Panel builders switch two mains loads from one 24 V control signal, using a small plug-in relay. They need a DIN rail relay base socket that holds the relay, takes the wires and lets a failed relay be changed between tightly packed neighbours. Wires go in one-handed, with nothing to tighten. A lamp shows that the coil is live, and a 6 mm wide snap-in label names the relay. The common, normally open and both coil terminals must link to neighbouring bases with flat bridge strips 0.8 mm thick. On the load side the terminals read common, normally open, normally closed from the top, as on users' drawings.

The maker moulds plastics and stamps strip. Its moulds open straight, with short slides, and it does no hand soldering.

| Item | Target or limit |
|---|---|
| Volume | 300,000 a year |
| Room | 16 mm along the rail, 90 mm across it, 105 mm above the rail's back |
| Rail | EN 60715 TH 35 x 7.5 |
| Relay | 29 x 12.7 x 15.7 mm high; pins 3.5 mm long in two rows 7.5 mm apart. Each row: normally open, common, normally closed at 5 mm pitch (0.5 x 0.8 mm), coil 15 mm further on (0.5 mm square) |
| Wires | Ten: one per load terminal, two per coil terminal; 0.14 to 2.5 mm², stripped 8 to 10 mm, or ferrules with 4.7 mm collars |
| Load | 250 V AC, 6 A per pole, continuous |
| Coil supply | 24 V AC or DC, either polarity |
| Coil to load | 5.5 mm apart; 4 kV impulse |
| Freeing a wire | 25 N at most, 0.4 x 2.5 mm screwdriver |
| Freeing the relay | By hand, 30 N at most, raised at least 2.5 mm |
| Leaving the rail | 50 N at most, 0.6 x 3.5 mm screwdriver |
| Surroundings | -40 to 60 °C, IP20; plastic that holds live parts UL 94 V-0 |

---

**1. Ten wires in a narrow slice**

Width decides the layout. Three 4.7 mm collars abreast with four 0.7 mm walls need 16.9 mm, over the 16 mm limit, so two wires lie abreast, 7.5 mm apart like the relay's pin rows. That makes five tiers. They stand 20.5 mm apart, to make room for a clamp and a bridge slot, so five on one side would take up to 102.5 mm before foot and relay are added. I put three load tiers on the left and two coil tiers on the right. Each lower tier steps out 7.1 mm, and wires enter at 45°, so the upper wires leave the lower mouths free.

The width adds up as two 0.8 mm covers, a 1.2 mm middle wall and two 5.6 mm rooms: 14.0 mm.

**2. One housing with a middle wall, closed by two covers**

Two half shells would put a joint between the poles. Instead, one housing has a solid middle wall with rooms open to both sides. One pole lies on each face of the wall, on conductors standing on edge. The housing is PA6 V0, moulded to open along the rail, with 0.5° draft. The covers, of the same material, hold by pressed pegs and three barbs each. They carry the outer half of each wire funnel.

**3. A clamp that keeps its force in metal**

A screw clamp would need ten screws tightened. A spring formed on the conductor would save a piece, but I estimate 1320 MPa in the spring at full opening, far beyond brass or bronze. So the two jobs are split:

- The spring is 0.4 mm stainless 301, rolled to 1700 MPa.
- The conductor is 0.8 mm tinned brass, bent to a C. The spring's leg presses the wire on the C's floor and its foot hooks under the roof, so the plastic carries almost none of the clamping force.

The funnel is 4.9 mm wide and narrows from 8.4 mm deep to a 2.8 mm throat. The leg bites 14 mm deep and the C stops the wire at 17.5 mm. A collar stops near 8.5 mm, so an 8 mm stripped end passes the resting leg by 2.5 mm. A thick wire swings the leg inward, which leaves an estimated 0.7 mm on 2.5 mm².

A pusher beside each wire moves 3.3 mm and opens the clamp 2.4 mm, enough for stranded 2.5 mm² at about 2.1 mm. A housing stop ends the stroke before the spring is overbent. The pushers are PBT-GF30 V0, which takes up little moisture and so keeps its 0.1 mm sliding clearance.

**4. Six amps, and a crossing nobody can avoid**

The bars are 5.4 x 0.8 mm and narrow to 2.4 x 0.8 mm at the relay pins: 6 / 1.92 = 3.1 A/mm². The bridge leaves, 2.3 mm wide, reach 3.3 A/mm². One that feeds two linked neighbours carries 12 A, and 12 / 1.84 = 6.5 A/mm², so one 6 A fuse must guard each linked row until its leaves, strips and feeding clamp are shown to carry more. The longest bar runs about 73 mm from clamp to pin, the last 6 mm narrowed, so 0.062 x (0.067 / 4.32 + 0.006 / 1.92) gives 1.16 mΩ, or 0.04 W at 6 A.

Common is the top terminal, but its pin lies inside the normally open pin, so these two bars must cross. Crossing at full width is impossible in one 5.6 mm room. Each is cut to a 2.4 mm neck, common against the middle wall and normally open against the cover. The 0.6 mm gap between them holds a 0.5 mm polycarbonate sheet.

A 0.4 mm phosphor bronze leaf, welded to each bar, presses the relay pin on the brass with about 3.5 N.

**5. Getting the relay out**

Neighbouring relays stand only 1.3 mm apart, and a seated relay rises only 0.3 to 0.5 mm above the towers at its ends. Fingers have no grip. A wire bail would hold the relay but not lift it, so I use a lever with a head over the relay and a toe beneath.

It swings 16°. Shut, the head covers the relay's edge by 1.5 mm. Open, the toe stands 2.8 mm above the bay floor, which brings the pin tips above the contact leaves if the relay rises level. The toe reaches to within about 1 mm of the relay's middle, so the relay rises without much tilt. A sprung finger snaps across a hump and holds the lever at either end. The next relay presses the toe down and a thumb clicks the head shut, so there is no return spring. The lever is PA6-GF30 V0.

**6. A coil supply that ignores polarity**

A single diode would block one DC polarity. A bridge rectifier accepts either, and AC. The LED draws (24 - 1.4 - 2) / 5600 = 3.7 mA through its resistor. Two input conductors and two coil clips solder straight into the board, so there are no loose wires. Rectifier, resistor and LED lie on the board's front, where 4.8 mm is free below the cover; the rectifier, the tallest, takes 2.5 mm. The LED shines upward, and a polycarbonate guide brings the light to the tower's top.

**7. Gripping the rail**

A metal slider would add a piece and its assembly. The latch is instead a loop moulded with the housing. The recess is 35.2 mm wide and the slots are 1.2 mm, closing to 0.95 mm on the 1 mm lips, so the base wedges tight. A screwdriver draws the loop back 1.2 mm, and the catch must move 1.1 mm to clear the lip of a 35.0 mm rail. EN 60715 lets a rail reach 35.3 mm, which takes 1.3 mm, so the catch must be shortened or the loop given more travel.

**Making**

- Housing, covers, lever, pushers, light guide: injection moulding. This asks for draft, even walls and pockets open to the parting direction. The housing's pin holes, light guide seat and latch gap need short slides. The covers' barbs undercut by 0.4 mm; the toolmaker must confirm that they spring out of the mould, or the covers need openings above them. Pushers need a many-cavity mould, at 3 million a year.
- Springs, conductors, leaves, clips: progressive dies and bending. Each is one strip thickness with bend radii of at least one thickness. The rear load conductors use the front blanks, bent the other way.
- Insulating sheet: steel-rule die, with rounded corners.
- Board: FR4, reflowed with the four solder tails in paste.
- Bought: rectifier, resistor and right-angle LED, all surface-mounted. The rail belongs to the cabinet.

**Assembly**

1. Reflow board, rectifier, resistor, LED, input conductors and coil clips together in a jig.
2. Weld a leaf to each load conductor, then tin.
3. Place the input group in the housing, press in the light guide and fit the lever on its pin.
4. On the front, fit common, normally closed, the sheet, then normally open.
5. Add five springs and five pushers, and press on the cover.
6. Turn over and repeat for the rear.
7. Test continuity, lamp and insulation.

**Check against the brief**

| Target | Verdict |
|---|---|
| 300,000 a year | Processes suit it; cavity counts not yet set |
| 16 x 90 x 105 mm | Met: 14.0 x 80.4 x about 93 mm, lever open |
| Rail | 35.2 mm recess and 1.2 mm slots fit the nominal rail; one of 35.3 mm must push the catch back, to be tested |
| Relay | Met: bay 29.4 x 13 mm, holes at the given pitches |
| Ten wires, sizes and ferrules | Met by dimension; the thinnest wire, and the thickest stripped only 8 mm, to be tested |
| One-handed wiring | To be tested for solid and ferruled ends; missed for bare stranded ones, which need the pusher held. Would the buyer accept ferrules there? |
| Order of terminals, lamp, label | Order and lamp met, as drawn; the label's seat is 6.5 mm wide under a 5.9 mm mouth, and its grip is to be tested |
| Bridges | Coil terminals: 1 mm slits take the 0.8 mm strip, contact force to be tested; missed on the load side, where a plain strip also joins the two poles |
| 6 A per pole | 3.3 A/mm² at most, as long as a linked row shares 6 A; temperature rise to be tested |
| 24 V AC or DC | The rectifier accepts both; a steady hold on AC to be tested |
| Coil to load 5.5 mm | Met: 7 mm from the nearest bar to the board's edge |
| 4 kV | To be tested |
| Freeing a wire, 25 N | Estimated 10 N plus friction; to be tested |
| Relay raised 2.5 mm | 2.8 mm at the toe; the coil end may lag, so to be tested |
| Freeing the relay, 30 N | Estimated up to 27 N; to be tested |
| Leaving the rail, 50 N | Estimated 40 N, to be tested; missed on a 35.3 mm rail, where the loop's travel falls 0.1 mm short, and only 0.1 mm to spare on a 35.0 mm one |
| -40 to 60 °C | To be tested |
| IP20 | Met by dimension: a 12 mm finger enters no opening to live metal |
| V-0 | Not shown yet: the grades must be rated V-0 at 0.5 mm, the least thickness of the covers and of the sheet |

Weak spots still open:

- Wire pull-out depends on the spring's sheared edge biting in, so the springs must not be tumbled, and pull-out needs a test.
- The latch's leg roots reach an estimated 3% strain at release. The chosen grade must be shown to bear that dry and repeatedly, or the legs made thinner.
- The lever's elbow reaches about 97 MPa at 30 N, before any peak in its corner. Moist PA6-GF30 bears roughly 100 MPa, so the elbow must be made deeper or thicker, and needs testing on moist parts.
- Common and normally open rely on the thin sheet staying in place, so the last assembly step must test the insulation between them on every base.

**A strip that can join two mains circuits**

A plain bridge strip touches the leaves of both poles, and could short two phases or keep a switched-off load live. Before release each pole needs its own slots for common and normally open, reached by no leaf of the other; a layout must show that they fit in the 12 mm of height and 9.6 mm of width still free. The model doesn't have these separate slots yet.

design.py (build123d, millimetres) builds the pieces and their assembly, and ends with product, the parts list, where each made piece names the folder of its shop programs. Its other words: bodies: what moves as one, the first standing still; joins: how the copies of a body hold; joints: a tree, each at 0 in the pose drawn; holds_by: the pair that keeps a setting, or hand, or load; flexible: thin and springy; stops: copies that meet at the end of a range; followers: pushed along until they touch; springs: their two ends; order: each copy with the way it comes from, and how far; show: about six seconds of the product at work; stands: false if it is held, hung or bolted down; mounted: what a wall, door or bench holds; prop: only held or worked on; limbs: a latch, tab or flap that bends as part of its piece; yearly: how many are made in a year; spec: the ratings, loads, sizes and flows of such a product; turn: leaves its place by turning; tools: tool points with their payload.

FILE: design.py
import math
from functools import cache

from build123d import *


# Pieces are drawn in side view: X across the rail, Y up from the rail's back, Z along the rail to the front.
HALF = 7  # half the width
COVER_T = 0.8
SEAT = HALF - COVER_T
WALL, RIB, DRAFT = 1.0, 0.9, 0.5
WEB = 0.6  # half the middle wall that parts the two poles
RIM, SEAM = 0.7, 0.15  # the housing's edge round the covers, along the foot
PLAY = 0.1

# Rail: EN 60715 TH 35 x 7.5
RAIL_W, RAIL_H, RAIL_T, RAIL_R, TROUGH = 35, 7.5, 1, 0.8, 27
RECESS = RAIL_W / 2 + 0.1  # DIN foot: 35.2 wide
LIP = RAIL_H - RAIL_T - 0.2  # DIN foot: slot of 1.2
SOLE = 3.6
FOOT = [(-37.6, 8.5), (-39.2, 7.2), (-39.2, 5.4), (-33.5, SOLE), (-RECESS, SOLE), (-RECESS, RAIL_H), (15.5, RAIL_H), (14.2, 14.2), (20.7, 14.2),
        (20.7, 4), (34, 4), (34, 14.4), (36.7, 14.4), (40.5, 15.1), (40.5, 23.5)]
RIM_ZONE = [(-41, 0), (42, 0), (42, 25), (39.6, 25), (39.6, 17), (-25, 17), (-25, 8.2), (-41, 8.2)]
WEDGE = 0.25  # hook and catch rise behind the lips; the catch bears on its lip's edge with the loop sprung 0.3
HOOK = [(-18, SOLE), (-15.5, SOLE), (-14.8, 4.3), (-14.8, 5.5), (-16.3, LIP), (-RECESS, LIP + WEDGE), (-18, LIP + WEDGE)]
LATCH = [(16, 14.6), (RECESS, RAIL_H), (RECESS, LIP + WEDGE), (16.4, LIP + 0.05), (16.4, 5.7), (18.7, 2.4), (19.6, 2), (37.5, 2), (40.6, 2.7), (41.2, 4.2), (40.7, 6.7),
         (36.4, 9.2), (36.6, 14.8), (35.8, 14.8), (35.6, 9), (37.2, 2.8), (19.8, 2.8), (18.9, 4.1), (18.8, RAIL_H), (17.9, 14.6)]
TOOL_POCKET = [(36.45, 9.3), (38, 3.7), (39.6, 4), (39.5, 9.3)]  # screwdriver 0.6 x 3.5
CORES, CORE_DEPTH = [[(16.9, 13.2), (17.6, 10.2), (17.9, 10.2), (17.5, 13.2)], [(-17.2, 4.5), (-15.8, 4.5), (-15.8, 5.2), (-17.2, 5.6)]], 0.5  # in latch and hook
FOOT_R, ROOT_R = 1.6, 0.7  # corners of the block inside the latch's loop, and the roots of its legs
LATCH_GAP_X, LATCH_GAP, LATCH_ROOT = 17.5, (9.2, 3.7, 0.8), 14.1  # parts the catch in two softer legs and ends short of the strap

# Bay: miniature relay 29 x 12.7 x 15.7, pin rows 7.5 apart, contact pins 0.5 x 0.8 at 5, coil pins 0.5 x 0.5 15 further on
BAY_X0, BAY_X1, BAY_W, FLOOR, CHEEK = -11.2, 18.2, 13, 70.2, 0.8
ROW, PIN_PITCH, PIN_HOLE, PIN_LEAD = 3.75, 5, (1.55, 1.3), 12
PIN_NO = -9.3
PIN_COM, PIN_NC = PIN_NO + PIN_PITCH, PIN_NO + 2 * PIN_PITCH
PIN_COIL, PIN_SPARE = PIN_NC + 15, PIN_NC + 4.7
LEVER_TOP, LAMP_TOP = 85.6, 85.4
TOWERS = [(28.4, 73), (28.4, 83.2), (BAY_X1, LAMP_TOP), (BAY_X1, FLOOR), (BAY_X0, FLOOR), (BAY_X0, LEVER_TOP), (-14.5, 84.9), (-18.4, 83.4), (-20.2, 83), (-20.2, 72.5)]

# Tiers: from the outer top corner, X inward
TIER_MID, TIER_REACH, TIER_TOP, TIER_STEP, TIER_PITCH = 4.2, 29.2, 63.5, 7.1, 20.5
COM, NO, NC, A2, A1 = TIERS = [Location((TIER_MID + side * (TIER_REACH + k * TIER_STEP), TIER_TOP - k * TIER_PITCH), (0, 90 + 90 * side, 0))
                               for side, k in ((-1, 0), (-1, 1), (-1, 2), (1, 0), (1, 1))]
BRIDGED = [COM, NO, A2, A1]
TIER_EDGE = [(6.4, 1.2), (0, 0), (0, -6), (1.8, -15)]
DIMPLES = [[(1.6, -0.9), (6.2, -6.6), (2.8, -9.7), (2, -9.1), (1.3, -4.9)],
           [(6.6, 0), (12.8, -6.1), (12.1, -7.4), (10.4, -6.7), (8.6, -7.7), (5.9, -4.2), (5.9, -0.3)]]
DIMPLE_DEPTH = 0.2

# Bridge slot: from the slit's end, X inward
SLOT = Location((10.2, -20), -15)
MOUTH = [(-7.6, 1.3), (1.4, 1.3), (1.4, -2)]
SLIT_L, SLIT_W = 4.8, 1
LEAF_WINDOW = [(-5.9, 0.9), (-0.2, 0.9), (-0.2, 2.7), (-7.6, 2.7), (-5.9, 1.6)]
MARK_AT, MARK_L, MARK_W = (-7.5, 2.4), 3.4, 0.5  # blind groove above the mouth

# Where mains metal comes near the seam, a tongue on the cover sinks into the housing's wall
TONGUE_T, TONGUE_Z = 0.7, 4.2
SLOT_TONGUE = [(-9, -3.65), (-7, -4.3), (3.4, -4.3), (3.4, 2.75), (-2.5, 2.75), (-2.5, 0), (-9, 0)]
FOOT_TONGUE = (-32.5, 3, -22, 5.1)

# Clamp: from the funnel's mouth, X along the wire, Y toward the pusher
CLAMP = Location((0, -3.4), -45)
WIRE_Y = -0.4
FUNNEL = [(-3, 0), (-3, 2.5), (8.4, 2.45), (9.4, 1.4), (10, 1.4), (10, 0)]  # DIN 46228-4 ferrule, collar 4.7; wires stripped 8 to 10
PROBE, NOTCH = (1.2, -4.1, 8.2), (1.2, 6.7, 1.6)  # test opening, and notch at the pusher: diameter, Y, depth
NOSE = [(7.5, -5.6), (7.5, -3.45), (9.75, -3.45), (9.75, 1.45), (8.65, 2.65), (1.15, 2.65), (1.15, 3.05), (0, 3.05), (2.5, 6.75), (4.5, 6.75), (4.5, 4.45), (6.2, 4.45),
        (5.25, 5.6), (5.25, 8.25), (7.45, 9.55), (8.6, 9.55), (13, 5.5), (13.6, 6.15), (8.55, 10.85), (4.5, 10.1), (0, 7.5), (-4, 2)]  # funnel, pusher's stops and spring's pocket
CAPS = [(-4, -5.1, 10, 3.1), (0, 6.7, 2.2, 7.5)]  # the covers carry the outer half of each funnel and notch
CLAMP_BOSS = (12.3, -3.7)  # inside the bridge leaf's bend
PUSHER_TIP = (12.3, 1.6)  # lies on the spring's leg
PUSHER = [(-1.85, 3.2), (0.2, 6.2), (0.55, 6.6), (1.2, 6.6), (1.2, 4.3), (7.2, 4.3), (9, 3.7), (12.05, 1.95), PUSHER_TIP, (12.1, 1.3), (10.15, 1.3), (8.75, 2.75),
          (1.2, 2.75), (1.2, 3.2)]
PUSHER_W, STROKE = 3.6, 3.3  # opens the clamp by 2.4, for flexible 2.5 mm2
NOSE_X = 8.9  # from here the pusher is as wide as the spring's loop, and rides on the walls of the wire's pocket
PUSHER_GUIDE, PUSHER_PAD = (-3, 3.1, 3, 6.7), [(-2.2, 2.5), (0.6, 6.7), (4.3, 6.7), (4.3, 2.5)]
CROSS_AT, CROSS_L, CROSS_H, CROSS_W, CROSS_DEPTH = (-0.8, 4.75), 2.6, 2, 0.8, 0.7
SPRING_T, SPRING_R, SPRING_PRELOAD, POST, POST_D = 0.4, 1.6, 5, (7.5, 7.15), 2.6  # EN 10151 strip, rolled to 1700 MPa
SPRING = [(16.55, 2.8), (15.15, 2.8), (7.6, 9.8), (3.75, 5.95), (11.2, 4.3), (14, -1.36)]  # foot, back, loop, knee and edge
LOOP_W, LEG_W, BACK_W = 4.7, 3.2, 2.2  # both arms taper, for an even stress
LEG_TAPER, BACK_TAPER, SPRING_MID = (-5, -7.3), (-4.2, -11.2), 11.45  # from the tier's corner
POCKET = [(9.4, -1.35), (16.8, -1.35), (17.4, -0.75), (17.4, 1.2), (9.4, 1.2)]  # housing and cover wall the wire in on both sides of the spring's leg
PUSHER_LEDGE, SPRING_LEDGE = (-0.2, 3.5, 7.9, 4.5), (7, 4.4, 7.9, 9.8)

# Conductors stand on the middle wall. At the clamp each forms a C: the wire lies on its floor, and the spring's foot hooks under its roof
STRIP_T, STRIP_R, STRIP_IN, STRIP_OUT = 0.8, 0.8, 0.65, 6.05
FACE_Y, WIRE_STOP, ROOF_Y, HEEL_X = -1.85, 17.9, 3.4, 15.85
CAGE = [(17.5, -4.5), (16.45, -5.55), (10.5, -5.55), (10.5, FACE_Y), (WIRE_STOP, FACE_Y), (WIRE_STOP, ROOF_Y)]  # bridge leaf, contact face, wire stop
LEAF_ZONE, LEAF_IN, LEAF_OUT, CAGE_ZONE, CAGE_OUT = (9, -7, 19, -3.9), 1.7, 4, (9, -7, 19, 1.3), 5.3  # set back 3 from the side face and the seam
COM_BAR, NO_BAR, NC_BAR = [pin + STRIP_T / 2 + 0.2 for pin in (PIN_COM, PIN_NO, PIN_NC)]  # each lies beside its pin
COM_RISE, NO_RISE, NC_RISE, INPUT_RISE = 0, 15, 30, 45  # degrees at which they leave their clamps
LANE_X, JOG, STUB_Y = -6, (54.8, 58), -4.7  # normally open passes common in this lane; normally closed has a stub for a leaf
COM_NECK, NO_NECK, NECK_W = (-9.7, 52, -2, 58.3), (-10, 49.3, -4, 58.6), 2.4  # where they cross
SHEET, SHEET_T = (-9.6, 49.4, -2.35, 58.1), 0.5  # the insulating sheet between the necks
SOCKET_ZONE, SOCKET_W, SOCKET_LIP = (BAY_X0, 62.1, BAY_X1, FLOOR), 2.4, [(0, 68), (0.3, 69)]  # narrowed to the pin's row
SOCKET = [(SOCKET_ZONE, 0, ROW - SOCKET_W / 2), (SOCKET_ZONE, ROW + SOCKET_W / 2, HALF)]
CLIP_T, CLIP_R = 0.4, 0.8  # pin leaves and coil contacts
PIN_LEAF = [(-0.6, 58.7), (-0.6, 61), (-1.2, 64.9), (-0.65, 67.8), (-1.2, 68.95)]  # from its bar's middle; presses the pin's flat on the bar with 3.5 N
INPUT_WIDE, INPUT_TAIL, TAIL_W, TAIL_END, TAIL_TIP = 5.5, 9.1, 1, -2.2, 0.25
COIL_W, COIL_KNEE, COIL_TAIL = 4.4, 61, 1.8
COIL_PATH = [(-1, 69), (0, 67.8), (-3.4, 63.5), (-3.4, COIL_KNEE), (0.25, COIL_KNEE), (0.25, 68.1), (1, 69)]  # a clip for a pin of 0.5
CRADLE, CRADLE_Z, COIL_WINDOW = (-2.3, 59.7, 1.55, 62.8), 2.5, (14.3, 60.5, 19.5, 69.15)  # seats each clip; the rear one passes the middle wall

# Ribs part and hold the conductors; the barrier parts the coil side from the load side
SHELF, BARRIER, FLARE = 59.4, 7.2, 3  # the grooves flare to lead the conductors in
RIB_A, RIB_B, UNDER_FLOOR = PIN_COM - PIN_PITCH / 2, PIN_COM + PIN_PITCH / 2, FLOOR - WALL / 2
RIBS = [[(RIB_A, UNDER_FLOOR), (RIB_A, SHELF)], [(RIB_B, UNDER_FLOOR), (RIB_B, 23)], [(RIB_B, 33), (-20.5, 20.5)], [(-9, 28.3), (-9, 37.5)],
        [(-8.5, 48.7), (4, 48.7)], [(-11.5, SHELF), (BARRIER, SHELF)], [(-11.7, UNDER_FLOOR), (-11.7, 61)], [(4, UNDER_FLOOR), (4, SHELF)],
        [(BARRIER, UNDER_FLOOR), (BARRIER, RAIL_H + WALL / 2)]]

# The covers' pegs and barbs
PEGS = [(-15, 37.3), (-21, 9.5), (14, 24), (6.3, 44), (2, 9.4), (27.5, 6), (38.6, 19)]
FRONT_BARBS = [Location((-9.3, 44), 180), Location((22, 26), 180), Location((20.7, 79))]  # hook behind the middle wall
REAR_BARBS = [Location((-9.3, 40.5), 180), Location((18.5, 26), 180), Location((20.7, 75))]
BARB_W, BARB_T, BARB_L, BARB, CATCH = 2, 0.9, 1.2, 0.4, -WEB - 0.15
TOWER_PEG, BOSS_D, PEG_D, PEG_L = (-15.7, 80), 2.7, 1.4, 3.5
GRIP, RIBBED = 0.04, 0.2  # oversize of a peg, and over its six crush ribs

# Lever: about its pivot, shut. The relay presses the toe flush and passes under the head, which a thumb then clicks over its edge
PIVOT, PIVOT_D, HUB_D, LEVER_T, SWING, ELBOW_R = (-15.2, 77), 2.2, 5.4, 3, 16, 1
CRANK = [(0.5, -8.75), (2.5, -1), (2, 2), (3.1, 8.5), (3.1, 10.2), (-3.2, 10), (-1.6, 7), (-2.5, 0), (-3.2, -8), (-2.2, -12.5), (-1.4, -13.5), (7.2, -12.7), (7.3, -11.9),
         (0, -12.55), (0, -11.8), (7.3, -11.1), (9.5, -10.3), (11.3, -10.3), (15.1, -11.5), (15.7, -8.7), (4.5, -8.05), (1.9, -8.75)]  # elbow, stem, detent finger and toe
DETENT, DETENT_R = (7.3, -12.5), 0.6  # the finger's nose rides 0.45 over a hump in the housing, and holds the lever open and shut
FINGER, FINGER_ROOT = (0.1, -13.7, 8.1, -11.85), (0.1, -12.95)
HEAD_AT, HEAD_W = Location((5.7, 9), 2), 13.6  # its edge stands 2.7 further out when open, so that the relay passes it
HEAD = [(0, 0), (0.2, 6.4), (-1.1, 6.4), (-1.1, 5.5), (-2.8, 5.4), (-2.8, 3.4), (-2.4, 2.3), (-8.9, 2.3), (-8.7, 3.5), (-10, 5), (-11.7, 4.6),
        (-12.2, -0.7), (-11.3, -0.7), (-10.6, 0), (-4.2, 0.55)]
HEAD_BEADS, BEAD_D = [(-4.9, 2.3), (-6.6, 2.3)], 0.7
HUMP = [(-8.2, 63), (-6.9, 64.95), (-5.1, 66.4), (-4.2, 66.4), (-3, 65.2)]
LEVER_ROOM = [(3.4, 65.2), (3.4, 69.3), (-11.7, 69.3), (-12.1, 69.7), (-12.1, 87), (-18.7, 87), (-18.7, 83.2), (-19.3, 80), (-19.3, 72.5), (-17.7, 64.4), (-16.9, 63), *HUMP]
LEVER_SIDE, LEVER_BACK, FIN = LEVER_T / 2 + 0.15, 2.45, (65.6, 69.15)  # the front cover carries the ribs across this room as fins
TOWER_CAP = [(-12.3, 85.2), (-14.5, 84.8), (-18.5, 83.3), (-18.5, 82.2), (-14.3, 83.8), (-12.3, 84.2)]

# Input board and indicator
BOARD = [(9, 32), (23.5, 32), (25.5, 34), (25.5, 38.5), (17.5, 38.5), (17.5, 53.6), (19.2, 55.3), (19.2, 62.8), (22.8, 64.6), (25.5, 64.6), (25.5, 68.6), (9, 68.6)]
BOARD_T, TAIL_HOLES, BOARD_PINS, BOARD_PIN_D, SOLDER_WINDOW = 0.8, (1.5, 1.5, 1.3, 1.3), [(11.2, 34.2), (11.2, 66.4)], 1.5, 3
LAMP_X, LAMP_Z, LAMP_SEAT, LENS_D, LENS_H = 23.7, 2.4, 83.7, 3.6, 1.5
GUIDE_D, GUIDE_L, GUIDE_GRIP = 3, 14.8, 2
ON_BOARD = (Align.CENTER, Align.CENTER, Align.MIN)
RECTIFIER_AT, RECTIFIER, LEADS, LEAD_PITCH = (13.2, 46), (4, 4.7, 2.5), (6.8, 0.7, 0.2), 2.5
RESISTOR_AT, RESISTOR = (13.2, 52), (3.2, 1.6, 0.6)
LED_AT, LED = (LAMP_X, 67.2), (3, 2, 1)  # shines up into the light guide


def at(frame, points):
    """Points of a tier, clamp or slot in the side view."""
    return [tuple((frame * Pos(p)).position)[:2] for p in points]


def box(x0, y0, x1, y1):
    return [(x0, y0), (x1, y0), (x1, y1), (x0, y1)]


def drafted(sketch, z0, z1, angle=DRAFT):
    """A prism that narrows from z0 to z1; a negative angle widens it."""
    prisms = [Solid.extrude(Pos(Z=z0) * face, (0, 0, z1 - z0)) for face in sketch.faces()]
    return [p.draft([f for f in p.faces() if abs(f.normal_at().Z) < 0.5], Plane.XY.offset(z0), angle if z1 > z0 else -angle) for p in prisms]


def band(path, width, radius=STRIP_R + STRIP_T / 2):
    """The section of a bent strip, or of a rib, along its middle line."""
    with BuildSketch() as section:
        with BuildLine():
            FilletPolyline(*path, radius=radius) if len(path) > 2 else Line(*path)
        trace(line_width=width)
    return section.sketch


def prism(points, z0, z1):
    with BuildPart() as block:
        with BuildSketch(Plane.XY.offset(z0)):
            Polygon(*points)
        extrude(amount=z1 - z0)
    return block.part


def heel(heading):
    """The corner at which a conductor leaves its roof, to run on at this angle in the side view."""
    return HEEL_X - (STRIP_R + STRIP_T / 2) * math.tan(math.radians(135 - heading) / 2), ROOF_Y


def load_path(tier, heading, *upward):
    """Round the clamp, along the heading to the first upright, and up to the pin; normally closed has no leaf."""
    path = at(tier * CLAMP, [*(CAGE if tier in BRIDGED else [(CAGE[2][0], STUB_Y), *CAGE[3:]]), heel(heading)])
    (x, y), lane = path[-1], upward[0][0]
    return [*path, (lane, y + (lane - x) * math.tan(math.radians(heading))), *upward]


def run(path):
    """The stretch of a load conductor between its clamp and its lip."""
    k = next(i for i, (x, _) in enumerate(path) if x > PIN_NO)
    return [(Vector(path[k - 1]) + Vector(path[k])) / 2, *path[k:-1]]


COM_PATH = load_path(COM, COM_RISE, *at(Pos(COM_BAR), SOCKET_LIP))
NO_PATH = load_path(NO, NO_RISE, (LANE_X, JOG[0]), (NO_BAR, JOG[1]), *at(Pos(NO_BAR), SOCKET_LIP))
NC_PATH = load_path(NC, NC_RISE, *at(Pos(NC_BAR), SOCKET_LIP))
SPRING_PATH = at(CLAMP, SPRING)
INPUT_X = heel(INPUT_RISE)[0]
INPUT_PATH = [*CAGE, heel(INPUT_RISE), (INPUT_X, INPUT_TAIL + TAIL_W / 2)]
INPUT_SLIT = [(CAGE[0][0] + PLAY, CAGE[0][1] + PLAY), *INPUT_PATH[1:-1], (INPUT_X, INPUT_WIDE + PLAY)]
TAILS = [*at(A1 * CLAMP, [(INPUT_X, INPUT_TAIL)]), *at(A2 * CLAMP, [(INPUT_X, INPUT_TAIL)]), *[(PIN_COIL + side * COIL_TAIL, COIL_KNEE) for side in (-1, 1)]]
COVER_PEGS = PEGS + [p for tier in TIERS for p in at(tier * CLAMP, [CLAMP_BOSS])]


@cache
def outline(inset=0):
    """The side view that the covers close."""
    left, right = [[p for tier in tiers for p in at(tier, TIER_EDGE) + at(tier * SLOT, MOUTH)] for tiers in ((COM, NO), (A2, A1))]
    with BuildSketch() as side:
        Polygon(*left, *at(NC, TIER_EDGE[:3]), *FOOT, *right[::-1], *TOWERS)
        if inset:
            offset(amount=-inset)
        fillet([v for v in side.vertices() if v.X > 0 and v.Y < 6], FOOT_R - inset)
    return side.sketch


def slit_block(gap):
    """The end and lower lip of a bridge slit."""
    (_, top), (end, bottom) = MOUTH[1:]
    return [(0, top - gap), (end - gap, top - gap), (end - gap, bottom + gap), (-SLIT_L - 0.5, bottom + gap), (-SLIT_L, -SLIT_W / 2), (0, -SLIT_W / 2)]


@cache
def rooms():
    """The hollows of one side, between rim, ribs, bosses and the clamps' guides."""
    with BuildSketch() as hollows:
        add(outline(WALL))
        for tier in BRIDGED:
            Polygon(*at(tier * SLOT, LEAF_WINDOW))
        for tier in TIERS:
            Polygon(*at(tier * CLAMP, NOSE), mode=Mode.SUBTRACT)
        for path in RIBS:
            add(band(path, RIB), mode=Mode.SUBTRACT)
        with Locations(COVER_PEGS):
            Circle(BOSS_D / 2, mode=Mode.SUBTRACT)
        Polygon(*box(BAY_X1, LAMP_SEAT - GUIDE_GRIP, TOWERS[0][0], LAMP_TOP), mode=Mode.SUBTRACT)
    return hollows.sketch


def grown(polygons, by=0):
    """Polygons as one sketch, with a clearance round them."""
    with BuildSketch() as zones:
        for points in polygons:
            Polygon(*points)
        if by:
            offset(amount=by, kind=Kind.INTERSECTION)
    return zones.sketch


def caps(by=0):
    return grown([at(tier * CLAMP, box(*cap)) for tier in TIERS for cap in CAPS], by)


def tongues(by=0):
    return grown([at(COM * SLOT, SLOT_TONGUE), at(NO * SLOT, SLOT_TONGUE), box(*FOOT_TONGUE)], by)


@cache
def funnels():
    """Wire funnels, test openings and notches of the front pole."""
    with BuildPart() as bores:
        with BuildSketch(), Locations((0, WIRE_Y)):
            Polygon(*FUNNEL)
        revolve(axis=Axis((0, WIRE_Y, 0), (1, 0, 0)))
        for d, y, depth in (PROBE, NOTCH):
            with BuildSketch(Plane.YZ), Locations((y, 0)):
                Circle(d / 2)
            extrude(amount=depth)
    return [Pos(Z=ROW) * tier * CLAMP * bores.part for tier in TIERS]


@cache
def top_openings():
    """Pin holes, the toe's slot and the seat of the light guide."""
    mouth, top = FLOOR + 2 * PLAY, LAMP_TOP + 5
    with BuildPart() as holes:
        with BuildSketch(Plane.ZX.offset(mouth)):
            with Locations([(z, x) for x in (PIN_NO, PIN_COM, PIN_NC, PIN_SPARE, PIN_COIL) for z in (ROW, -ROW)]):
                Rectangle(*PIN_HOLE)
        extrude(amount=top - mouth)
        for face in holes.faces().group_by(Axis.Y)[0]:
            extrude(face, amount=WALL + 4 * PLAY, taper=PIN_LEAD)
        with BuildSketch():
            Polygon(*box(BAY_X0 + PLAY, FLOOR - WALL, LEVER_ROOM[0][0] - PLAY, top))
        extrude(amount=LEVER_SIDE, both=True)
        with BuildSketch(Plane.ZX.offset(LAMP_SEAT)), Locations((LAMP_Z, LAMP_X)):
            Circle(GUIDE_D / 2)
        extrude(amount=-GUIDE_GRIP - 2 * PLAY)
        with BuildSketch(Plane.ZX.offset(LAMP_SEAT)), Locations((LAMP_Z, LAMP_X)):
            Circle(LENS_D / 2 + PLAY)
        extrude(amount=top - LAMP_SEAT)
    return holes.part


def spring_post():
    with BuildPart() as post:
        Cone(POST_D / 2, (POST_D - PLAY) / 2, SEAT - PLAY, align=(Align.CENTER, Align.CENTER, Align.MIN))
        chamfer(post.edges().group_by(Axis.Z)[-1], 0.5)
    return post.part


def latch_gap():
    with BuildPart() as gap:
        with BuildSketch(Plane.ZX), Locations((0, LATCH_GAP_X)):
            RectangleRounded(*LATCH_GAP)
        extrude(amount=LATCH_ROOT, taper=DRAFT)
    return gap.part


@cache
def deep_pockets():
    """The lever's room and the latch's tool pocket: open to the front, deeper than the middle wall."""
    return drafted(grown([LEVER_ROOM]), -LEVER_SIDE, HALF, -DRAFT) + drafted(grown([TOOL_POCKET]), WALL - HALF, HALF, -DRAFT)


@cache
def make_housing():
    with BuildSketch() as body:
        add(outline())
        Polygon(*HOOK)
        Polygon(*LATCH)
        fillet([v for v in body.vertices() if 14 < v.X < 36 and 14 < v.Y < 15], ROOT_R)
        for tier in BRIDGED:
            Polygon(*at(tier * SLOT, slit_block(-0.3)))
    with BuildSketch() as seat:
        Rectangle(200, 200)
        Polygon(*RIM_ZONE, mode=Mode.SUBTRACT)
        add(outline(RIM))
        for tier in BRIDGED:
            Polygon(*at(tier * SLOT, slit_block(SEAM)), mode=Mode.SUBTRACT)
    grooves = [*[run(path) for path in (COM_PATH, NO_PATH, NC_PATH)], *[[(x - CLIP_T, SHELF - RIB), (x - CLIP_T, SHELF + RIB)] for x in (COM_BAR, NO_BAR, NC_BAR)]]
    guides = grown([at(tier * CLAMP, box(*PUSHER_GUIDE)) for tier in TIERS])
    with BuildPart() as housing:
        add(drafted(body.sketch, 0, HALF))
        extrude(Pos(Z=SEAT) * seat.sketch, amount=COVER_T, mode=Mode.SUBTRACT)
        add(drafted(rooms(), WEB, HALF, -DRAFT), mode=Mode.SUBTRACT)
        # Grooves take the conductors and their pin leaves through the ribs
        for groove in grooves:
            add(drafted(band(groove, STRIP_T + PLAY), WEB, HALF, -FLARE), mode=Mode.SUBTRACT)
        add(drafted(guides, ROW - PUSHER_W / 2 - PLAY, HALF, -DRAFT), mode=Mode.SUBTRACT)
        extrude(Pos(Z=ROW) * caps(PLAY), amount=HALF, mode=Mode.SUBTRACT)
        extrude(Pos(Z=TONGUE_Z - PLAY) * (tongues(PLAY) & outline(RIM)), amount=HALF, mode=Mode.SUBTRACT)
        add(funnels(), mode=Mode.SUBTRACT)
        # Ledges carry the springs and pushers clear of the middle wall; each spring hangs on a post
        for ledge, width in ((POCKET, LEG_W), (box(*PUSHER_LEDGE), PUSHER_W), (box(*SPRING_LEDGE), LOOP_W)):
            add([prism(at(tier * CLAMP, ledge), 0, ROW - width / 2 - PLAY) for tier in TIERS])
        with Locations([p for tier in TIERS for p in at(tier * CLAMP, [POST])]):
            add(spring_post())
        # The input conductors run right through
        for tier in (A1, A2):
            add(drafted(band(at(tier * CLAMP, INPUT_SLIT), STRIP_T + 2 * PLAY), 0, HALF, -DRAFT), mode=Mode.SUBTRACT)
        add(prism(box(*COIL_WINDOW), 0, WEB), mode=Mode.SUBTRACT)
        with Locations(COVER_PEGS):
            Hole(PEG_D / 2, HALF)
        with Locations(TAILS):
            Hole(SOLDER_WINDOW / 2, HALF)
        with Locations(FRONT_BARBS + REAR_BARBS):
            Box(BARB_W + 4 * PLAY, BARB_T + BARB + PLAY, 2 * WALL, align=(Align.CENTER, Align.MAX, Align.CENTER), mode=Mode.SUBTRACT)
        add([prism(core, HALF - CORE_DEPTH, HALF) for core in CORES], mode=Mode.SUBTRACT)
        mirror(about=Plane.XY)
        # The lever's room lies across the middle, walled off from the rear pole
        extrude(Pos(Z=-LEVER_BACK) * (grown([LEVER_ROOM], COVER_T) & outline(0.3)), amount=LEVER_BACK + LEVER_SIDE)
        add(deep_pockets(), mode=Mode.SUBTRACT)
        with Locations((*PIVOT, -LEVER_SIDE)):
            Cylinder(PIVOT_D / 2, 2 * LEVER_SIDE + PEG_L, align=(Align.CENTER, Align.CENTER, Align.MIN))
        chamfer(housing.edges(Select.LAST).sort_by(Axis.Z)[-1], 0.3)
        with BuildSketch(Plane.XY.offset(-LEVER_BACK)), Locations(TOWER_PEG):
            Circle(BOSS_D / 2)
        extrude(amount=LEVER_BACK - SEAT, taper=DRAFT)
        with Locations((*TOWER_PEG, -SEAT)):
            Hole(PEG_D / 2, SEAT - LEVER_BACK)
        with BuildSketch(Plane.XY.offset(WEB)), Locations(BOARD_PINS):
            Circle(BOARD_PIN_D / 2)
        extrude(amount=2 * BOARD_T)
        add([top_openings(), latch_gap()], mode=Mode.SUBTRACT)
    return housing.part


def barbed_arm():
    """Stands on a cover and snaps behind the middle wall."""
    with BuildPart() as arm:
        with BuildSketch(Plane.XY.offset(SEAT)):
            Rectangle(BARB_W, BARB_T, align=(Align.CENTER, Align.MAX))
        extrude(amount=CATCH - BARB_L - SEAT, taper=DRAFT)
        with BuildSketch(Plane.YZ):
            Polygon((-BARB, CATCH), (BARB, CATCH), (BARB, CATCH - 0.3), (-PLAY, CATCH - BARB_L), (-BARB, CATCH - BARB_L))
        extrude(amount=BARB_W / 2 - PLAY, both=True)
    return arm.part


def cradle(socket):
    """Stands on a cover and holds a coil contact by its knee and back."""
    with BuildPart() as seat:
        with BuildSketch(Plane.XY.offset(SEAT)):
            Polygon(*at(socket, box(*CRADLE)))
            add(band(at(socket, COIL_PATH[2:-1]), CLIP_T + 2 * PLAY, CLIP_R + CLIP_T / 2), mode=Mode.SUBTRACT)
        extrude(amount=CRADLE_Z - SEAT)
        chamfer(seat.edges().group_by(Axis.Z)[0], 0.25)
    return seat.part


@cache
def make_cover(front):
    with BuildPart() as cover:
        with BuildSketch(Plane.XY.offset(SEAT)):
            add(outline())
            Polygon(*RIM_ZONE, mode=Mode.SUBTRACT)
            add(outline(RIM + SEAM))
            # Cheeks guide the relay; a lip closes the top of each bridge slit
            Polygon(*box(BAY_X0 - PLAY, FLOOR - PLAY, BAY_X0 + CHEEK, LEVER_TOP))
            Polygon(*box(BAY_X1 - CHEEK, FLOOR - PLAY, BAY_X1 + PLAY, LAMP_TOP))
            for tier in BRIDGED:
                Polygon(*at(tier * SLOT, box(-SLIT_L, SLIT_W / 2, -SEAM, 2)))
        extrude(amount=COVER_T)
        with BuildSketch(Plane.XY.offset(SEAT)):
            Polygon(*box(BAY_X0, FLOOR, BAY_X1, LEVER_TOP + WALL))
        extrude(amount=BAY_W / 2 - SEAT, mode=Mode.SUBTRACT)
        with BuildSketch(Plane.XY.offset(HALF)) as dimples:
            for tier in BRIDGED:
                for dimple in DIMPLES:
                    Polygon(*at(tier, dimple))
            fillet(dimples.vertices(), 0.3)
            with Locations([tier * SLOT * Pos(MARK_AT) for tier in BRIDGED]):
                SlotOverall(MARK_L, MARK_W)
        extrude(amount=-DIMPLE_DEPTH, mode=Mode.SUBTRACT)
        # Caps close the funnels, pads the pushers' guides and the wires' pockets, tongues the seam
        extrude(Pos(Z=SEAT) * (caps() & outline() - rooms()), amount=ROW - SEAT)
        add(funnels(), mode=Mode.SUBTRACT)
        for pad, width in ((PUSHER_PAD, PUSHER_W), (POCKET, LEG_W)):
            add([prism(at(tier * CLAMP, pad), ROW + width / 2 + PLAY, SEAT) for tier in TIERS])
        extrude(Pos(Z=SEAT) * (tongues() & outline(RIM + SEAM) - outline(RIM + SEAM + TONGUE_T)), amount=TONGUE_Z - SEAT)
        with BuildSketch(Plane.XY.offset(SEAT)), Locations(COVER_PEGS + [TOWER_PEG] * (not front)):
            Circle((PEG_D + GRIP) / 2)
            RegularPolygon((PEG_D + RIBBED) / 2, 6)
        extrude(amount=-PEG_L)
        chamfer(cover.edges().group_by(Axis.Z)[0], 0.25)
        with Locations(FRONT_BARBS if front else REAR_BARBS):
            add(barbed_arm())
        add(cradle(Pos(PIN_COIL) * Rot(Y=0 if front else 180)))
        if front:
            add([prism(box(x - RIB / 2, FIN[0], x + RIB / 2, FIN[1]), LEVER_SIDE + PLAY, SEAT) for x in (RIB_A, RIB_B)])
            with BuildSketch(mode=Mode.PRIVATE) as keepers:
                Polygon(*TOWER_CAP)
                with Locations(PIVOT):
                    Circle(PIVOT_D / 2 + COVER_T)
            add(drafted(keepers.sketch, SEAT, LEVER_SIDE))
            with BuildSketch(Plane.XY.offset(LEVER_SIDE)), Locations(PIVOT):
                Circle((PIVOT_D - GRIP) / 2)
                RegularPolygon((PIVOT_D - RIBBED) / 2, 6, major_radius=False, mode=Mode.INTERSECT)
            extrude(amount=PEG_L + 3 * PLAY, mode=Mode.SUBTRACT)
    return cover.part if front else mirror(cover.part, Plane.XY)


def make_front_cover():
    return make_cover(True)


def make_rear_cover():
    return make_cover(False)


def make_lever():
    with BuildSketch() as head:
        with Locations(HEAD_AT):
            Polygon(*HEAD)
        fillet(head.vertices(), 0.3)
        with Locations(at(HEAD_AT, HEAD_BEADS)):
            Circle(BEAD_D / 2)
    with BuildPart() as lever:
        add(drafted(head.sketch, 0, HEAD_W / 2))
        with BuildSketch() as crank:
            Polygon(*CRANK)
            fillet(crank.vertices().sort_by_distance(CRANK[0])[0], ELBOW_R)
            with Locations(DETENT):
                Circle(DETENT_R)
            Circle(HUB_D / 2)
            Circle(PIVOT_D / 2 + PLAY, mode=Mode.SUBTRACT)
        extrude(amount=LEVER_T / 2)
        mirror(about=Plane.XY)
    return lever.part


def cross_recess():
    """The screwdriver's seat in a pusher, along its stroke."""
    with BuildPart() as recess:
        with BuildSketch(Plane.YZ.offset(CROSS_AT[0] + CROSS_DEPTH)), Locations((CROSS_AT[1], 0)):
            Rectangle(CROSS_W, CROSS_L)
            Rectangle(CROSS_H, CROSS_W)
        extrude(amount=-5)
    return recess.part


def make_pusher():
    with BuildPart() as pusher:
        with BuildSketch() as side:
            Polygon(*PUSHER)
        extrude(amount=PUSHER_W / 2, both=True)
        extrude(split(side.sketch, Plane.YZ.offset(NOSE_X), mode=Mode.PRIVATE), amount=LOOP_W / 2, both=True)
        add(cross_recess(), mode=Mode.SUBTRACT)
    return pusher.part


def make_clamp_spring():
    with BuildPart() as spring:
        extrude(band(SPRING_PATH, SPRING_T, SPRING_R + SPRING_T / 2), amount=LOOP_W / 2, both=True)
        for (start, end), width, side in ((LEG_TAPER, LEG_W, -1), (BACK_TAPER, BACK_W, 1)):
            with BuildSketch(Plane.YZ.offset(SPRING_MID)):
                Polygon((start, LOOP_W / 2), (end, width / 2), (-TIER_PITCH, width / 2), (-TIER_PITCH, LOOP_W / 2))
                mirror(about=Plane.XZ)
            extrude(amount=side * 10, mode=Mode.SUBTRACT)
    return spring.part


def conductor(path, frame, *trims):
    """A bar that is set back at its clamp and bridge leaf, and wherever `trims` say."""
    with BuildPart() as bar:
        extrude(Pos(Z=STRIP_IN) * band(path, STRIP_T), amount=STRIP_OUT - STRIP_IN)
        for zone, z0, z1 in ((CAGE_ZONE, CAGE_OUT, HALF), (LEAF_ZONE, LEAF_OUT, HALF), (LEAF_ZONE, 0, LEAF_IN)):
            add(prism(at(frame, box(*zone)), z0, z1), mode=Mode.SUBTRACT)
        for zone, z0, z1 in trims:
            add(prism(box(*zone), z0, z1), mode=Mode.SUBTRACT)
    return bar.part


def make_common_conductor():
    return conductor(COM_PATH, COM * CLAMP, *SOCKET, (COM_NECK, STRIP_IN + NECK_W, HALF))


def make_open_conductor():
    return conductor(NO_PATH, NO * CLAMP, *SOCKET, (NO_NECK, 0, STRIP_OUT - NECK_W))


def make_closed_conductor():
    return conductor(NC_PATH, NC * CLAMP, *SOCKET)


def make_rear_common_conductor():
    return mirror(make_common_conductor(), Plane.XY)


def make_rear_open_conductor():
    return mirror(make_open_conductor(), Plane.XY)


def make_rear_closed_conductor():
    return mirror(make_closed_conductor(), Plane.XY)


def make_pin_leaf():
    with BuildPart() as leaf:
        extrude(band(PIN_LEAF, CLIP_T, CLIP_R + CLIP_T / 2), amount=SOCKET_W / 2, both=True)
    return leaf.part


def make_insulating_sheet():
    with BuildPart() as sheet:
        with BuildSketch() as shape:
            Polygon(*box(*SHEET))
            fillet(shape.vertices(), SHEET_T)
        extrude(amount=SHEET_T / 2, both=True)
    return sheet.part


def tail(root, end):
    """A solder tail with a pointed end, along its sketch's Y."""
    edge, tip = TAIL_W / 2, math.copysign(TAIL_TIP, end - root)
    return [(-edge, root), (edge, root), (edge, end - tip), (edge - TAIL_TIP, end), (TAIL_TIP - edge, end), (-edge, end - tip)]


def make_coil_contact():
    with BuildPart() as contact:
        extrude(band(COIL_PATH, CLIP_T, CLIP_R + CLIP_T / 2), amount=COIL_W / 2, both=True)
        with BuildSketch(Plane.XZ.offset(-COIL_KNEE)), Locations((-COIL_TAIL, 0)):
            Polygon(*tail(0, TAIL_END - ROW))
        extrude(amount=CLIP_T / 2, both=True)
    return contact.part


def make_input_conductor():
    """Serves both clamps of a tier; its front half runs on over the board."""
    with BuildPart() as strip:
        add(conductor(INPUT_PATH, Location()))
        extrude(band([(CAGE[2][0], LEAF_ZONE[3]), *INPUT_PATH[3:]], STRIP_T), amount=STRIP_IN)
        mirror(about=Plane.XY)
        add(prism(box(INPUT_X - STRIP_T, INPUT_WIDE, INPUT_X + STRIP_T, 2 * INPUT_TAIL), COIL_W / 2 - ROW, HALF), mode=Mode.SUBTRACT)
        with BuildSketch(Plane.YZ.offset(INPUT_X)), Locations((INPUT_TAIL, 0)):
            Polygon(*tail(-ROW, WEB))
        extrude(amount=STRIP_T / 2, both=True)
    return strip.part


def make_board():
    with BuildPart() as board:
        with BuildSketch() as shape:
            Polygon(*BOARD)
            fillet(shape.vertices(), 1)
            for spot, d in zip(TAILS, TAIL_HOLES):
                with Locations(spot):
                    Circle(d / 2, mode=Mode.SUBTRACT)
            with Locations(BOARD_PINS):
                Circle(BOARD_PIN_D / 2 + PLAY, mode=Mode.SUBTRACT)
        extrude(amount=BOARD_T)
    return board.part


def make_rectifier():
    with BuildPart() as chip:
        Box(*RECTIFIER, align=ON_BOARD)
        with Locations((0, LEAD_PITCH / 2), (0, -LEAD_PITCH / 2)):
            Box(*LEADS, align=ON_BOARD)
    return chip.part


def make_resistor():
    with BuildPart() as chip:
        Box(*RESISTOR, align=ON_BOARD)
    return chip.part


def make_led():
    with BuildPart() as chip:
        Box(*LED, align=ON_BOARD)
    return chip.part


def make_light_guide():
    rod = GUIDE_D / 2 - 0.15
    with BuildPart() as guide:
        with BuildSketch(Plane.XZ):
            Circle(GUIDE_D / 2 + GRIP)
            RegularPolygon((GUIDE_D + RIBBED) / 2, 6)
        extrude(amount=GUIDE_GRIP + 0.4)
        chamfer(guide.edges().group_by(Axis.Y)[0], 0.2)
        with BuildSketch() as section:
            Polygon((0, -GUIDE_L), (rod, -GUIDE_L), (rod, 0), (LENS_D / 2, 0), (LENS_D / 2, LENS_H), (0, LENS_H))
            fillet(section.vertices().group_by(Axis.Y)[-1].sort_by(Axis.X)[-1], 0.5)
        revolve(axis=Axis.Y)
    return guide.part


def make_rail():
    low, high, web = RAIL_T / 2, RAIL_H - RAIL_T / 2, (TROUGH - RAIL_T) / 2
    with BuildPart() as rail:
        extrude(band([(-RAIL_W / 2, high), (-web, high), (-web, low), (web, low), (web, high), (RAIL_W / 2, high)], RAIL_T, RAIL_R + RAIL_T / 2), amount=HALF, both=True)
    return rail.part


UP = Rot(X=90)
TERMINALS = [UP * Pos(Z=z) * tier for z in (ROW, -ROW) for tier in TIERS]
CLAMPS = [place * CLAMP for place in TERMINALS]
LEVER = UP * Location(PIVOT, SWING)
SOCKETS = [UP * Pos(x, 0, z) for z in (ROW, -ROW) for x in (COM_BAR, NC_BAR, NO_BAR)]

if __name__ == "__main__":
    pusher, spring, leaf, sheet = make_pusher(), make_clamp_spring(), make_pin_leaf(), make_insulating_sheet()
    feed, coil = make_input_conductor(), make_coil_contact()
    assembly = Compound(children=[
        UP * make_housing(),  # Housing-1
        UP * make_front_cover(),  # Front cover-1
        UP * make_rear_cover(),  # Rear cover-1
        LEVER * make_lever(),  # Lever-1
        *[place * pusher for place in CLAMPS],  # Pusher
        *[place * spring for place in TERMINALS],  # Clamp spring
        UP * make_common_conductor(),  # Common conductor-1
        UP * make_open_conductor(),  # Normally open conductor-1
        UP * make_closed_conductor(),  # Normally closed conductor-1
        UP * make_rear_common_conductor(),  # Rear common conductor-1
        UP * make_rear_open_conductor(),  # Rear normally open conductor-1
        UP * make_rear_closed_conductor(),  # Rear normally closed conductor-1
        *[place * leaf for place in SOCKETS],  # Pin leaf
        *[UP * Pos(Z=side * (STRIP_IN + STRIP_OUT) / 2) * sheet for side in (1, -1)],  # Insulating sheet
        *[UP * tier * CLAMP * feed for tier in (A1, A2)],  # Input conductor
        *[UP * Pos(PIN_COIL, 0) * Rot(Y=turn) * Pos(Z=ROW) * coil for turn in (0, 180)],  # Coil contact
        UP * Pos(Z=WEB) * make_board(),  # Input board-1
        UP * Pos(*RECTIFIER_AT, WEB + BOARD_T) * make_rectifier(),  # Rectifier-1
        UP * Pos(*RESISTOR_AT, WEB + BOARD_T) * make_resistor(),  # Resistor-1
        UP * Pos(*LED_AT, WEB + BOARD_T) * make_led(),  # LED-1
        UP * Pos(LAMP_X, LAMP_SEAT, LAMP_Z) * make_light_guide(),  # Light guide-1
        UP * make_rail(),  # Rail-1
    ])

FRONT, REAR = [0, -1, 0], [0, 1, 0]
GREY, ORANGE = "#adaea9 plastic", "#f28200 plastic"
clamps = list(enumerate(CLAMPS, 1))
bars = list(enumerate(["Common conductor-1", "Normally closed conductor-1", "Normally open conductor-1",
                       "Rear common conductor-1", "Rear normally closed conductor-1", "Rear normally open conductor-1"], 1))


def put(names, way, **more):
    return {"put": names, "from": way, "travel": 16, **more}


def pole(k, way, cover):
    """One side is loaded and covered before the base is turned over; the sheet goes between the crossing conductors."""
    five = range(5 * k - 4, 5 * k + 1)
    return [put([f"@socket {3 * k - 2}"], way), put([f"@socket {3 * k - 1}"], way), put([f"Insulating sheet-{k}"], way), put([f"@socket {3 * k}"], way),
            put([f"Clamp spring-{i}" for i in five], way), put([f"Pusher-{i}" for i in five], way), put([cover], way)]


product = {
    "name": "DIN rail relay base",
    "yearly": 300000,
    "pieces": {
        "Housing": {"folder": "housing", "material": "PA6 V0", "finish": GREY},
        "Front cover": {"folder": "front_cover", "material": "PA6 V0", "finish": GREY},
        "Rear cover": {"folder": "rear_cover", "material": "PA6 V0", "finish": GREY},
        "Lever": {"folder": "lever", "material": "PA6-GF30 V0", "finish": ORANGE},
        "Pusher": {"folder": "pusher", "material": "PBT-GF30 V0", "finish": ORANGE},
        "Clamp spring": {"folder": "clamp_spring", "material": "stainless spring steel 301", "finish": "stainless steel", "flexible": True},
        "Common conductor": {"folder": "common_conductor", "material": "brass C260", "finish": "tin"},
        "Normally open conductor": {"folder": "open_conductor", "material": "brass C260", "finish": "tin"},
        "Normally closed conductor": {"folder": "closed_conductor", "material": "brass C260", "finish": "tin"},
        "Rear common conductor": {"folder": "rear_common_conductor", "material": "brass C260", "finish": "tin"},
        "Rear normally open conductor": {"folder": "rear_open_conductor", "material": "brass C260", "finish": "tin"},
        "Rear normally closed conductor": {"folder": "rear_closed_conductor", "material": "brass C260", "finish": "tin"},
        "Pin leaf": {"folder": "pin_leaf", "material": "phosphor bronze", "finish": "tin"},
        "Insulating sheet": {"folder": "insulating_sheet", "material": "PC V0", "finish": "black plastic"},
        "Input conductor": {"folder": "input_conductor", "material": "brass C260", "finish": "tin"},
        "Coil contact": {"folder": "coil_contact", "material": "phosphor bronze", "finish": "tin"},
        "Input board": {"folder": "input_board", "material": "FR4", "finish": "green"},
        "Rectifier": {"bought": "bridge rectifier, surface-mounted, 4 x 4.7 x 2.5", "material": "epoxy", "finish": "black plastic", "grams": 0.1},
        "Resistor": {"bought": "chip resistor 5.6 kilohm, 3.2 x 1.6", "material": "alumina ceramic", "finish": "black plastic", "grams": 0.01},
        "LED": {"bought": "right-angle LED, surface-mounted, 3 x 2 x 1", "material": "epoxy", "finish": "#e8e8e0 plastic", "grams": 0.01},
        "Light guide": {"folder": "light_guide", "material": "PC", "finish": "#d8d020 plastic"},
        "Rail": {"bought": "DIN rail EN 60715 TH 35 x 7.5", "material": "galvanised steel DX51D", "finish": "zinc steel", "grams": 5, "prop": True},  # the cabinet's rail, which carries the base
    },
    "bodies": {"base": ["Housing-1"], "lever": ["Lever-1"], **{f"pusher {i}": [f"Pusher-{i}"] for i, _ in clamps}},
    "joins": [*[[f"{side} cover-1", "Housing-1", how] for side in ("Front", "Rear") for how in ("snap", "press")],
              ["Light guide-1", "Housing-1", "press"], ["Housing-1", "Rail-1", "snap"],
              *[[f"Pin leaf-{i}", bar, "weld"] for i, bar in bars],  # projection welds
              *[[f"{name}-{k}", "Input board-1", "solder"] for name in ("Input conductor", "Coil contact") for k in (1, 2)],  # reflowed in a jig, pin in paste
              *[[f"{name}-1", "Input board-1", "solder"] for name in ("Rectifier", "Resistor", "LED")]],
    "limbs": [{"name": "detent", "of": "Lever-1", "box": [[*FINGER[:2], -LEVER_T], [*FINGER[2:], LEVER_T]], "at": list((LEVER * Pos(FINGER_ROOT)).position),
               "axis": FRONT, "range": [0, 4.5]}],
    "followers": [{"joint": "detent", "between": ["detent", "Housing-1"], "toward": -1}],
    "springs": [{"copy": f"Clamp spring-{i}", "from": ["base", list((place * Pos(SPRING[0])).position)], "to": [f"pusher {i}", list((place * Pos(PUSHER_TIP)).position)]}
                for i, place in clamps],
    "joints": [{"name": "eject", "type": "hinge", "on": "base", "moves": "lever", "at": [PIVOT[0], 0, PIVOT[1]], "axis": REAR, "range": [0, SWING],
                "holds_by": ["Lever-1", "Housing-1"]},
               # A screwdriver pushes each pusher and its clamp spring returns it
               *[{"name": f"release {i}", "type": "slide", "on": "base", "moves": f"pusher {i}", "at": list(place.position), "axis": list(place.x_axis.direction),
                  "range": [0, STROKE]} for i, place in clamps]],
    "stops": [*[{"joint": "eject", "at": end, "between": ["Lever-1", "Housing-1"]} for end in (0, SWING)],
              *[{"joint": f"release {i}", "at": end, "between": [f"Pusher-{i}", "Housing-1"]} for i, _ in clamps for end in (0, STROKE)]],
    "order": [{"group": "input", "steps": [{"put": ["Input board-1"]}, put(["Rectifier-1", "Resistor-1", "LED-1"], FRONT),
                                           put(["Input conductor-1", "Input conductor-2", "Coil contact-1"], FRONT), put(["Coil contact-2"], REAR)]},
              *[{"group": f"socket {i}", "steps": [{"put": [bar]}, put([f"Pin leaf-{i}"], [-1, 0, 0], travel=2)]} for i, bar in bars],
              {"put": ["Housing-1"]}, put(["@input"], FRONT), put(["Light guide-1"], [0, 0, 1], travel=20),
              put(["Lever-1"], FRONT, turn={"at": [PIVOT[0], 0, PIVOT[1]], "axis": REAR, "angle": SWING}),
              *pole(1, FRONT, "Front cover-1"), *pole(2, REAR, "Rear cover-1"),
              {"put": ["Rail-1"], "turn": {"at": [-RAIL_W / 2, 0, RAIL_H - RAIL_T / 2], "axis": REAR, "angle": 10}, "path": [[3.5, 0, -0.6], [0, 0, -12]]}],
    "show": [{"move": {"eject": SWING}, "seconds": 1}, {"light": True, "seconds": 1.5},
             {"move": {f"release {i}": STROKE for i in (2, 4, 5)}, "seconds": 1}, {"move": {f"release {i}": 0 for i in (2, 4, 5)}, "seconds": 0.7},
             {"light": False, "seconds": 0.5}, {"move": {"eject": 0}, "seconds": 1}],
    "stands": False,
    "mounted": ["Rail-1"],
    # Volts and amps are the load side's, behind a 6 A fuse in the cabinet; the input takes 24 V AC or DC
    "spec": {"size": [80, 14, 94], "volts": 250, "amps": 6, "hz": 50, "ka": 1, "bil_kv": 4, "watts_lost": 0.8, "ip": 20, "grams": 50,
             "loads": [{"joint": "eject", "newtons": 30}],
             "mates": [["Housing-1", "DIN foot", [0, -5, RAIL_H], [0, 0, -1]], ["Rail-1", "DIN rail"]],
             "swap": {"pull": [0, 0, 1], "grip": "Housing-1", "release": "latch", "live": False, "tools": True}},
}
